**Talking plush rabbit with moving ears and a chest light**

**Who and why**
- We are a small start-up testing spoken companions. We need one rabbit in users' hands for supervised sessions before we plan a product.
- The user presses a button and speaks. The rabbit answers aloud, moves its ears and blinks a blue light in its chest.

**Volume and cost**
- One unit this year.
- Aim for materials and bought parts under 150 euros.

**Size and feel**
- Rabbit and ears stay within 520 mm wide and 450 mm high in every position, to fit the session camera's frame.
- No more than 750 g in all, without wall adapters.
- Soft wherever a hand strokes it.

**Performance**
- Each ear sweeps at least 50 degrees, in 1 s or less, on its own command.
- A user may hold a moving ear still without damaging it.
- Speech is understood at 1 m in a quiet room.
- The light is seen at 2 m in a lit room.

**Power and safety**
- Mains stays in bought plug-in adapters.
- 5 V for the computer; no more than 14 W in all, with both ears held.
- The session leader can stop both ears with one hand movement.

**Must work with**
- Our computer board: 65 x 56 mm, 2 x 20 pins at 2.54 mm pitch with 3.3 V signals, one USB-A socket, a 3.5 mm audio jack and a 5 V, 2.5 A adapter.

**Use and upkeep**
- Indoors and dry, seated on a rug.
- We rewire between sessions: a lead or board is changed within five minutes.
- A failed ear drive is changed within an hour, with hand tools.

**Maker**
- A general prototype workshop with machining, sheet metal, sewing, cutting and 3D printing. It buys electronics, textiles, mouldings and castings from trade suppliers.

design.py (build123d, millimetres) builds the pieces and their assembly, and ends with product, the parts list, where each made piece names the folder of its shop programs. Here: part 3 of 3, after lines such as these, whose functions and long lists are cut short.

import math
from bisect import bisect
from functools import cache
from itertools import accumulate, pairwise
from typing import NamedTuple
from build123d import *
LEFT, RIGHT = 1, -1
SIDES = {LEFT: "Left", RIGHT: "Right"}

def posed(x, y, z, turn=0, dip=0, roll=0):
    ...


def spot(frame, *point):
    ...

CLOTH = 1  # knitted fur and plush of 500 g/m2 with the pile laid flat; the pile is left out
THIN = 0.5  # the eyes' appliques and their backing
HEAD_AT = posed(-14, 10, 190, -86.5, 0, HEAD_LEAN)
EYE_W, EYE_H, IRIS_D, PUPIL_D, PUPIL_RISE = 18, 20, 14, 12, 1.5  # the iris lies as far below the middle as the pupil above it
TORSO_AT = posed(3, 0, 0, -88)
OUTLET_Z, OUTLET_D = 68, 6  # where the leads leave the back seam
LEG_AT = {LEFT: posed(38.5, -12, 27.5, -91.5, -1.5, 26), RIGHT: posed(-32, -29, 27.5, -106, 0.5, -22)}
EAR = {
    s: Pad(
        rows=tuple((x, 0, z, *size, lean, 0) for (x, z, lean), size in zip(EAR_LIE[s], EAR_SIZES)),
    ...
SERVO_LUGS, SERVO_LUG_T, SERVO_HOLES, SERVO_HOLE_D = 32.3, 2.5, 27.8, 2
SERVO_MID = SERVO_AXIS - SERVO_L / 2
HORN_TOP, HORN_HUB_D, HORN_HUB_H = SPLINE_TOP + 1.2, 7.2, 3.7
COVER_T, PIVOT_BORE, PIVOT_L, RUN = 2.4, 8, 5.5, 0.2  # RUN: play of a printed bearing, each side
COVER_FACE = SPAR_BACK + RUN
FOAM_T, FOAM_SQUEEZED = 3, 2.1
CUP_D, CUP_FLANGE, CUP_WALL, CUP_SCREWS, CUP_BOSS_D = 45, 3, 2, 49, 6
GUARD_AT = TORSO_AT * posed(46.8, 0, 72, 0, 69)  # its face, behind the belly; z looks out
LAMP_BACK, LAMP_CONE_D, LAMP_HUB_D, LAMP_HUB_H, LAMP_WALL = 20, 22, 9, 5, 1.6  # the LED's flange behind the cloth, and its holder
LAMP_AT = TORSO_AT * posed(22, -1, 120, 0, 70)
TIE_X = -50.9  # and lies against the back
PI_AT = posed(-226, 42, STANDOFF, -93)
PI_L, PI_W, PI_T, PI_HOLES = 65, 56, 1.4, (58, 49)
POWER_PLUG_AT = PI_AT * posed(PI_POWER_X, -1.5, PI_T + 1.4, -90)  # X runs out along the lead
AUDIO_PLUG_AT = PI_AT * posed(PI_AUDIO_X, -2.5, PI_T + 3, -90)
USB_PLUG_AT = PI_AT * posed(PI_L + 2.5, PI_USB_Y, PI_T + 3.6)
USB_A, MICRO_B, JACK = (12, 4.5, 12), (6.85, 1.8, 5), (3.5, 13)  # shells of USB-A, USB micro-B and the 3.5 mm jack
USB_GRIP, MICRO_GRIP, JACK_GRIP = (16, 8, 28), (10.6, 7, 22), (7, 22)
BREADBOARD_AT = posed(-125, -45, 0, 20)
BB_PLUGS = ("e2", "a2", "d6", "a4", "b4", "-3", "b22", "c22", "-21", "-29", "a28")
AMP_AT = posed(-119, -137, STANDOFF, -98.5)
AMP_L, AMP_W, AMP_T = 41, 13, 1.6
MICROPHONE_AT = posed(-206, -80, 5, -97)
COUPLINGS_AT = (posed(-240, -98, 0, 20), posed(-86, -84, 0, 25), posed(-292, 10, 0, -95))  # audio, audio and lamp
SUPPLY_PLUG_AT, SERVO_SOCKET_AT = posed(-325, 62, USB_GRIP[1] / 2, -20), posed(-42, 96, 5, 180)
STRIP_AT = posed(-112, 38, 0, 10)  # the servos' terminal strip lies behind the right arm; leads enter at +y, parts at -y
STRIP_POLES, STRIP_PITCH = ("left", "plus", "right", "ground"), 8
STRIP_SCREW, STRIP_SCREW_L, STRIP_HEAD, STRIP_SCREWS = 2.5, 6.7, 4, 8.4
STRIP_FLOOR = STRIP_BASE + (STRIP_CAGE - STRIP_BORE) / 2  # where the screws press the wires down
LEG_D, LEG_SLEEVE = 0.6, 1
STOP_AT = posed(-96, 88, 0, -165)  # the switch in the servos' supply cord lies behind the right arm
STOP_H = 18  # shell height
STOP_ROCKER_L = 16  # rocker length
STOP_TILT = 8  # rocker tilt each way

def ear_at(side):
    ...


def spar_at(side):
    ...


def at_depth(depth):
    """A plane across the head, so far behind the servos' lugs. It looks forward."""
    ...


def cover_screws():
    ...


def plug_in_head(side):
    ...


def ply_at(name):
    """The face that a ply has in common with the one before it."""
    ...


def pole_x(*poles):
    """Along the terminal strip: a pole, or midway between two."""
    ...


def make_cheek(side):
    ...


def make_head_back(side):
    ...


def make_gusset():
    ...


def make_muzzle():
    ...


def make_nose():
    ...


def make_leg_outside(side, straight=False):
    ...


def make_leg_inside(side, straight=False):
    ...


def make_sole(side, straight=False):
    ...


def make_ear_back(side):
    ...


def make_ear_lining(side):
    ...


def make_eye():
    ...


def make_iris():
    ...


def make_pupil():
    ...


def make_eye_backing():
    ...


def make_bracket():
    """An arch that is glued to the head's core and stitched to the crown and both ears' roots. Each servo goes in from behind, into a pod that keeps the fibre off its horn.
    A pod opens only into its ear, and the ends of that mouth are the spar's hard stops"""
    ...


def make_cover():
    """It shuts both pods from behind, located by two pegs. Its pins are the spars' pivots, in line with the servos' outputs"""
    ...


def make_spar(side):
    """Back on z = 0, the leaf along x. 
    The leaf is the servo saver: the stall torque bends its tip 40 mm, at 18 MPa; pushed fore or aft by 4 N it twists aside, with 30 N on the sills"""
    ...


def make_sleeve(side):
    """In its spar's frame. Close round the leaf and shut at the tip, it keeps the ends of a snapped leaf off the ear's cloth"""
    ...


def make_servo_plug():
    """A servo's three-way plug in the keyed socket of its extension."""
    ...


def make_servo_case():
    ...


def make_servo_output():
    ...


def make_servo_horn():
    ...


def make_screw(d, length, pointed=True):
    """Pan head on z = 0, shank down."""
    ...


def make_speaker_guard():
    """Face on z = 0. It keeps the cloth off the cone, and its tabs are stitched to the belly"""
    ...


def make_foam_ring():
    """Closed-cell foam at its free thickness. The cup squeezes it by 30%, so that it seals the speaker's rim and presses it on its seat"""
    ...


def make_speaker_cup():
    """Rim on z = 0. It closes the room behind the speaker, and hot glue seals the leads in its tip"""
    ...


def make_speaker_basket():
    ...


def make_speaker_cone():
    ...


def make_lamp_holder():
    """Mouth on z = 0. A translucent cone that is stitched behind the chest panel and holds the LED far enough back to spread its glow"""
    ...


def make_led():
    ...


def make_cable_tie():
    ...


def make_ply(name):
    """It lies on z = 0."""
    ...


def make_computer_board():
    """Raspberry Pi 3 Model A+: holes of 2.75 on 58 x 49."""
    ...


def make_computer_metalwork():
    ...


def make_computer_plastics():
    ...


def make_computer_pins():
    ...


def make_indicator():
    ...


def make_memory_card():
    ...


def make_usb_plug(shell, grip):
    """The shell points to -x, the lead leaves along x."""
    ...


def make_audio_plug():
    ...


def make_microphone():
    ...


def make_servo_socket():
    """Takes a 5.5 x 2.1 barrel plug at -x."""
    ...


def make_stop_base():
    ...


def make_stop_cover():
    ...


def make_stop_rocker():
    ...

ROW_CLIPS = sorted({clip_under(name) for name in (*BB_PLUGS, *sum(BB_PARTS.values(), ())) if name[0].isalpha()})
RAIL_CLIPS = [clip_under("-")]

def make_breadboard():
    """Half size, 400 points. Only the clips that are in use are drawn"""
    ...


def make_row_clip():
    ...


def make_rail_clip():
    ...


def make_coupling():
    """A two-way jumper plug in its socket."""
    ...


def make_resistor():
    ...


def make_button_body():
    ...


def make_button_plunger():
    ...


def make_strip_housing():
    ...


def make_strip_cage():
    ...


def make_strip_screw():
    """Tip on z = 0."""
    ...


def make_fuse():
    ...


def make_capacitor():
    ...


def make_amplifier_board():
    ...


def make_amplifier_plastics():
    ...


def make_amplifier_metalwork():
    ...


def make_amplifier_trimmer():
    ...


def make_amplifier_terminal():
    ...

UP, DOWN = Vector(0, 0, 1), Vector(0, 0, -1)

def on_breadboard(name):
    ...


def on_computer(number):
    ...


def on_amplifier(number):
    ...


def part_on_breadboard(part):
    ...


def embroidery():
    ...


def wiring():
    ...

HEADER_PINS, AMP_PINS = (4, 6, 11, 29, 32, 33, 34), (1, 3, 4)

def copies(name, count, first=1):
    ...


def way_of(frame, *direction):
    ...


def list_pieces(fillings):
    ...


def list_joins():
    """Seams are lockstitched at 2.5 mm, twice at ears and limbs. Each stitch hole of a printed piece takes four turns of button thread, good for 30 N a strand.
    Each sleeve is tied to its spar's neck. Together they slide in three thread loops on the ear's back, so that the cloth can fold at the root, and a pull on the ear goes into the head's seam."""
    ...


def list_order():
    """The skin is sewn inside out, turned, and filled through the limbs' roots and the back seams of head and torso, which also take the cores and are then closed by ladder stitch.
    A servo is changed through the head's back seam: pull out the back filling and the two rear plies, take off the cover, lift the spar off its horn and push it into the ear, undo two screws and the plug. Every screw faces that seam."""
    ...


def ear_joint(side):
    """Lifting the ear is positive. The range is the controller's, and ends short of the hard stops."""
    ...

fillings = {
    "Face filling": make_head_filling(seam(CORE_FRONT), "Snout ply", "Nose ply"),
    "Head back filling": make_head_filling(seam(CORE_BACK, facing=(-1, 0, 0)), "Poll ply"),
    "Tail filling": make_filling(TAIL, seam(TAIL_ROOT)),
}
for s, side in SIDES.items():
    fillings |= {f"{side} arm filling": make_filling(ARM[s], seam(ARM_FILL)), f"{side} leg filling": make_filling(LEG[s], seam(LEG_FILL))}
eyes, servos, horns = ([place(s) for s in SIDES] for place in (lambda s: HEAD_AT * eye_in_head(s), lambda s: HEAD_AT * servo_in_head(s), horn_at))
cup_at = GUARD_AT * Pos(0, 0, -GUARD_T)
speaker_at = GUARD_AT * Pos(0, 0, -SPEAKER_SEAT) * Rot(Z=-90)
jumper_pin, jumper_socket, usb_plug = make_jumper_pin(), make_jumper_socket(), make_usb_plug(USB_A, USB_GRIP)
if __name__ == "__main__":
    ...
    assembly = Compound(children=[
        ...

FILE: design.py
        LEG_AT[LEFT] * make_leg_outside(LEFT),  # Left leg outside-1
        LEG_AT[LEFT] * make_leg_inside(LEFT),  # Left leg inside-1
        LEG_AT[LEFT] * make_sole(LEFT),  # Left sole-1
        LEG_AT[LEFT] * fillings["Left leg filling"],  # Left leg filling-1
        LEG_AT[RIGHT] * make_leg_outside(RIGHT),  # Right leg outside-1
        LEG_AT[RIGHT] * make_leg_inside(RIGHT),  # Right leg inside-1
        LEG_AT[RIGHT] * make_sole(RIGHT),  # Right sole-1
        LEG_AT[RIGHT] * fillings["Right leg filling"],  # Right leg filling-1
        HEAD_AT * make_gusset(),  # Gusset-1
        HEAD_AT * make_cheek(LEFT),  # Left cheek-1
        HEAD_AT * make_cheek(RIGHT),  # Right cheek-1
        HEAD_AT * make_head_back(LEFT),  # Left head back-1
        HEAD_AT * make_head_back(RIGHT),  # Right head back-1
        HEAD_AT * make_muzzle(),  # Muzzle-1
        HEAD_AT * make_nose(),  # Nose-1
        ply_at("Poll ply") * make_ply("Poll ply"),  # Poll ply-1
        ply_at("Nape ply") * make_ply("Nape ply"),  # Nape ply-1
        ply_at("Cheek ply") * make_ply("Cheek ply"),  # Cheek ply-1
        ply_at("Brow ply") * make_ply("Brow ply"),  # Brow ply-1
        ply_at("Snout ply") * make_ply("Snout ply"),  # Snout ply-1
        ply_at("Nose ply") * make_ply("Nose ply"),  # Nose ply-1
        HEAD_AT * fillings["Face filling"],  # Face filling-1
        HEAD_AT * fillings["Head back filling"],  # Head back filling-1
        *[eye * Pos(0, 0, CLOTH) * make_eye() for eye in eyes],  # Eye
        *[eye * Pos(0, -PUPIL_RISE, CLOTH + THIN) * make_iris() for eye in eyes],  # Iris
        *[eye * Pos(0, PUPIL_RISE, CLOTH + 2 * THIN) * make_pupil() for eye in eyes],  # Pupil
        *[eye * Pos(0, 0, -THIN) * make_eye_backing() for eye in eyes],  # Eye backing
        ear_at(LEFT) * make_ear_back(LEFT),  # Left ear back-1
        ear_at(LEFT) * make_ear_lining(LEFT),  # Left ear lining-1
        ear_at(RIGHT) * make_ear_back(RIGHT),  # Right ear back-1
        ear_at(RIGHT) * make_ear_lining(RIGHT),  # Right ear lining-1
        HEAD_AT * make_bracket(),  # Bracket-1
        *[servo * make_servo_case() for servo in servos],  # Servo case
        *[servo * Pos(SERVO_MID + x * SERVO_HOLES / 2, 0, SERVO_LUG_T) * make_screw(2, 6.5) for servo in servos for x in (-1, 1)],  # Servo screw
        *[horn * make_servo_output() for horn in horns],  # Servo output
        *[horn * make_servo_horn() for horn in horns],  # Servo horn
        *[horn * Pos(0, 0, HORN_TOP) * make_screw(2, 4, False) for horn in horns],  # Horn screw
        *[HEAD_AT * plug_in_head(s) * make_servo_plug() for s in SIDES],  # Servo plug
        spar_at(LEFT) * make_spar(LEFT),  # Left spar-1
        spar_at(RIGHT) * make_spar(RIGHT),  # Right spar-1
        spar_at(LEFT) * make_sleeve(LEFT),  # Left sleeve-1
        spar_at(RIGHT) * make_sleeve(RIGHT),  # Right sleeve-1
        HEAD_AT * make_cover(),  # Cover-1
        *[HEAD_AT * at_depth(COVER_FACE + COVER_T).location * Pos(place) * Rot(X=180) * make_screw(2.2, 9.5) for place in cover_screws()],  # Cover screw
        GUARD_AT * make_speaker_guard(),  # Speaker guard-1

        cup_at * Pos(0, 0, FOAM_SQUEEZED - FOAM_T) * make_foam_ring(),  # Foam ring-1
        cup_at * make_speaker_cup(),  # Speaker cup-1
        speaker_at * make_speaker_basket(),  # Speaker basket-1
        speaker_at * make_speaker_cone(),  # Speaker cone-1
        *[cup_at * Rot(Z=90 + 120 * k) * Pos(CUP_SCREWS / 2, 0, -CUP_FLANGE) * Rot(X=180) * make_screw(2.2, 9.5) for k in range(3)],  # Cup screw
        LAMP_AT * make_lamp_holder(),  # Lamp holder-1
        LAMP_AT * Pos(0, 0, -LAMP_BACK - 1) * Rot(Z=90) * make_led(),  # Beacon LED-1
        TORSO_AT * posed(TIE_X, 0, OUTLET_Z, 0, 90) * make_cable_tie(),  # Cable tie-1
        PI_AT * make_computer_board(),  # Computer board-1
        PI_AT * make_computer_metalwork(),  # Computer metalwork-1
        PI_AT * make_computer_plastics(),  # Computer plastics-1
        PI_AT * make_computer_pins(),  # Computer pins-1
        PI_AT * Pos(1.5, 8, PI_T) * make_indicator(),  # Computer indicator-1
        PI_AT * Pos(5, PI_W / 2, -0.3) * make_memory_card(),  # Memory card-1
        POWER_PLUG_AT * make_usb_plug(MICRO_B, MICRO_GRIP),  # Power plug-1
        SUPPLY_PLUG_AT * usb_plug,  # Supply plug-1
        USB_PLUG_AT * usb_plug,  # Microphone plug-1
        MICROPHONE_AT * make_microphone(),  # Microphone-1
        AUDIO_PLUG_AT * make_audio_plug(),  # Audio plug-1
        SERVO_SOCKET_AT * make_servo_socket(),  # Servo supply socket-1
        STOP_AT * make_stop_base(),  # Stop switch base-1
        STOP_AT * make_stop_cover(),  # Stop switch cover-1
        STOP_AT * make_stop_rocker(),  # Stop switch rocker-1
        STRIP_AT * make_strip_housing(),  # Terminal strip housing-1
        *[STRIP_AT * Pos(pole_x(pole), 0) * make_strip_cage() for pole in STRIP_POLES],  # Terminal cage
        *[STRIP_AT * Pos(pole_x(pole), end * STRIP_SCREWS / 2, STRIP_FLOOR + LEG_D) * make_strip_screw() for pole in STRIP_POLES for end in (-1, 1)],  # Terminal screw
        *[STRIP_AT * Pos(pole_x("plus", pole), 0) * make_fuse() for pole in ("left", "right")],  # Fuse
        STRIP_AT * Pos(pole_x("plus", "ground"), 0) * make_capacitor(),  # Capacitor-1
        BREADBOARD_AT * make_breadboard(),  # Breadboard-1
        *[on_breadboard(name) * make_row_clip() for name in ROW_CLIPS],  # Row clip
        *[on_breadboard(name) * make_rail_clip() for name in RAIL_CLIPS],  # Rail clip
        part_on_breadboard("resistor") * make_resistor(),  # Resistor-1
        part_on_breadboard("button") * make_button_body(),  # Talk button body-1
        part_on_breadboard("button") * make_button_plunger(),  # Talk button plunger-1
        *[on_breadboard(name) * jumper_pin for name in BB_PLUGS],  # Jumper pin
        *[place * jumper_socket for place in (*map(on_computer, HEADER_PINS), *map(on_amplifier, AMP_PINS))],  # Jumper socket
        *[place * make_coupling() for place in COUPLINGS_AT],  # Coupling
        AMP_AT * make_amplifier_board(),  # Amplifier board-1
        AMP_AT * make_amplifier_plastics(),  # Amplifier plastics-1
        AMP_AT * make_amplifier_metalwork(),  # Amplifier metalwork-1
        AMP_AT * make_amplifier_trimmer(),  # Amplifier trimmer-1
        AMP_AT * make_amplifier_terminal(),  # Amplifier terminal-1
        AMP_AT * Pos(9, 3.5, AMP_T) * make_indicator(),  # Amplifier indicator-1
    ])

    product = {
        "name": "BunnyBot talking plush rabbit",
        "yearly": 1,  # a one-off
        "pieces": list_pieces(fillings),
        "bodies": {
            "body": [],
            **{f"{side.lower()} ear": [f"{side} ear back-1", f"{side} ear lining-1", f"{side} spar-1", f"{side} sleeve-1", f"Servo output-{k}", f"Servo horn-{k}", f"Horn screw-{k}"] for k, side in enumerate(SIDES.values(), 1)},
            "button": ["Talk button plunger-1"],
            "rocker": ["Stop switch rocker-1"],
        },
        "joins": list_joins(),
        "joints": [
            *map(ear_joint, SIDES),
            {"name": "talk", "type": "slide", "on": "body", "moves": "button", "at": part_on_breadboard("button").position, "axis": DOWN, "range": [0, 0.25]},
            {"name": "stop", "type": "hinge", "on": "body", "moves": "rocker", "at": spot(STOP_AT, 0, 0, STOP_H - 0.2 * STOP_ROCKER_L), "axis": way_of(STOP_AT, 0, 1, 0), "range": [0, 2 * STOP_TILT]},
        ],
        "slings": [[f"{side} ear {part}-1", "body", f"{side.lower()} ear"] for side in SIDES.values() for part in ("back", "lining")],
        # Peak is the stall torque at 4.8 V, rated a third of it, and speed is that without load. Unpowered, an ear may sink to its lower stop.
        "drives": [{"joint": f"{side.lower()} ear", "by": [f"Servo case-{k}", f"Servo output-{k}"], "rated": 0.06, "peak": 0.18, "speed": 600, "brake": False} for k, side in enumerate(SIDES.values(), 1)],
        "tools": [{"on": f"{side} ear back-1", "at": spot(ear_at(s), *EAR[s].rows[-1][:3]), "payload_kg": 0} for s, side in SIDES.items()],  # the ears' tips, which carry nothing
        # Both adapters are double-insulated plug-in units, and are left out.
        # Logic rail, 5 V 2.5 A: adapter, supply plug, power plug, computer. The microphone takes 20 mA of it by USB, the amplifier 0.1 A from pin 4 by row 4.
        # Servo rail, 6 V 2 A: second adapter, socket, stop switch, terminal strip with 470 uF. The stop switch cuts both servos. The cord's 0.75 mm2 cores end in ferrules, and no servo current passes the breadboard.
        # Each servo has its own fuse on the strip, from the plus pole to the left or right one. It holds 0.3 A; the ear's weight takes 0.1 A and the rated torque 0.27 A.
        # A stalled servo (6 ohm) behind its fuse (0.9 to 1.3 ohm) and leads (0.2 ohm) has 4.8 V and 0.8 A, well over the 0.6 A that trips: it is cut off in about 10 s, 3 K warmer.
        # Ground: the strip's ground pole takes both servos and joins the adapters at header pin 34; pin 6 feeds the breadboard's - rail at -29.
        # That pole's four leads are crimped together in one twin ferrule of 2 x 0.75 mm2, under one screw; its other screw holds only the capacitor's leg
        # Left servo: pulses from pin 32 (GPIO12). Right servo: pin 33 (GPIO13). Each reads its own potentiometer, and plugs into a 22 AWG extension in the head.
        # The pulses are timed by DMA, since the audio jack uses the PWM unit, and end 1 s after each gesture, so that a held ear goes limp.
        # Beacon: pin 11 (GPIO17, 3.3 V behind 30 ohm), row 2, LED, row 6, 22 ohm, ground: 7 mA.
        # Talk button: pin 29 (GPIO5, pulled up), row 28, button, row 26, ground.
        # Voice: audio jack, row 22, amplifier input, with ground at -21 and -3; the amplifier's terminal drives the speaker.
        "cables": [*wiring(), *embroidery()],
        # What is soldered or plugged to these lies on the floor with them; only leads join them to the rabbit.
        "beside": ["Computer board-1", "Breadboard-1", "Amplifier board-1", "Microphone-1", "Supply plug-1", "Servo supply socket-1", "Stop switch base-1", "Terminal strip housing-1", *copies("Coupling", len(COUPLINGS_AT))],
        "order": list_order(),
        "show": [
            {"move": {"talk": 0.25}, "seconds": 0.3},
            {"move": {"talk": 0}, "seconds": 0.3},
            {"light": True, "seconds": 0.5},
            {"move": {"left ear": 54, "right ear": 37}, "seconds": 1},
            {"move": {"left ear": 5, "right ear": 30}, "seconds": 0.7},
            {"move": {"left ear": 50, "right ear": -20}, "seconds": 0.7},
            {"move": {"left ear": -4, "right ear": 35}, "seconds": 0.7},
            {"move": {"left ear": 52, "right ear": 35}, "seconds": 0.7},
            {"move": {"left ear": 0, "right ear": 0}, "seconds": 1},
        ],
        "spec": {"grams": 575, "volts": 5, "watts": 14},
    }
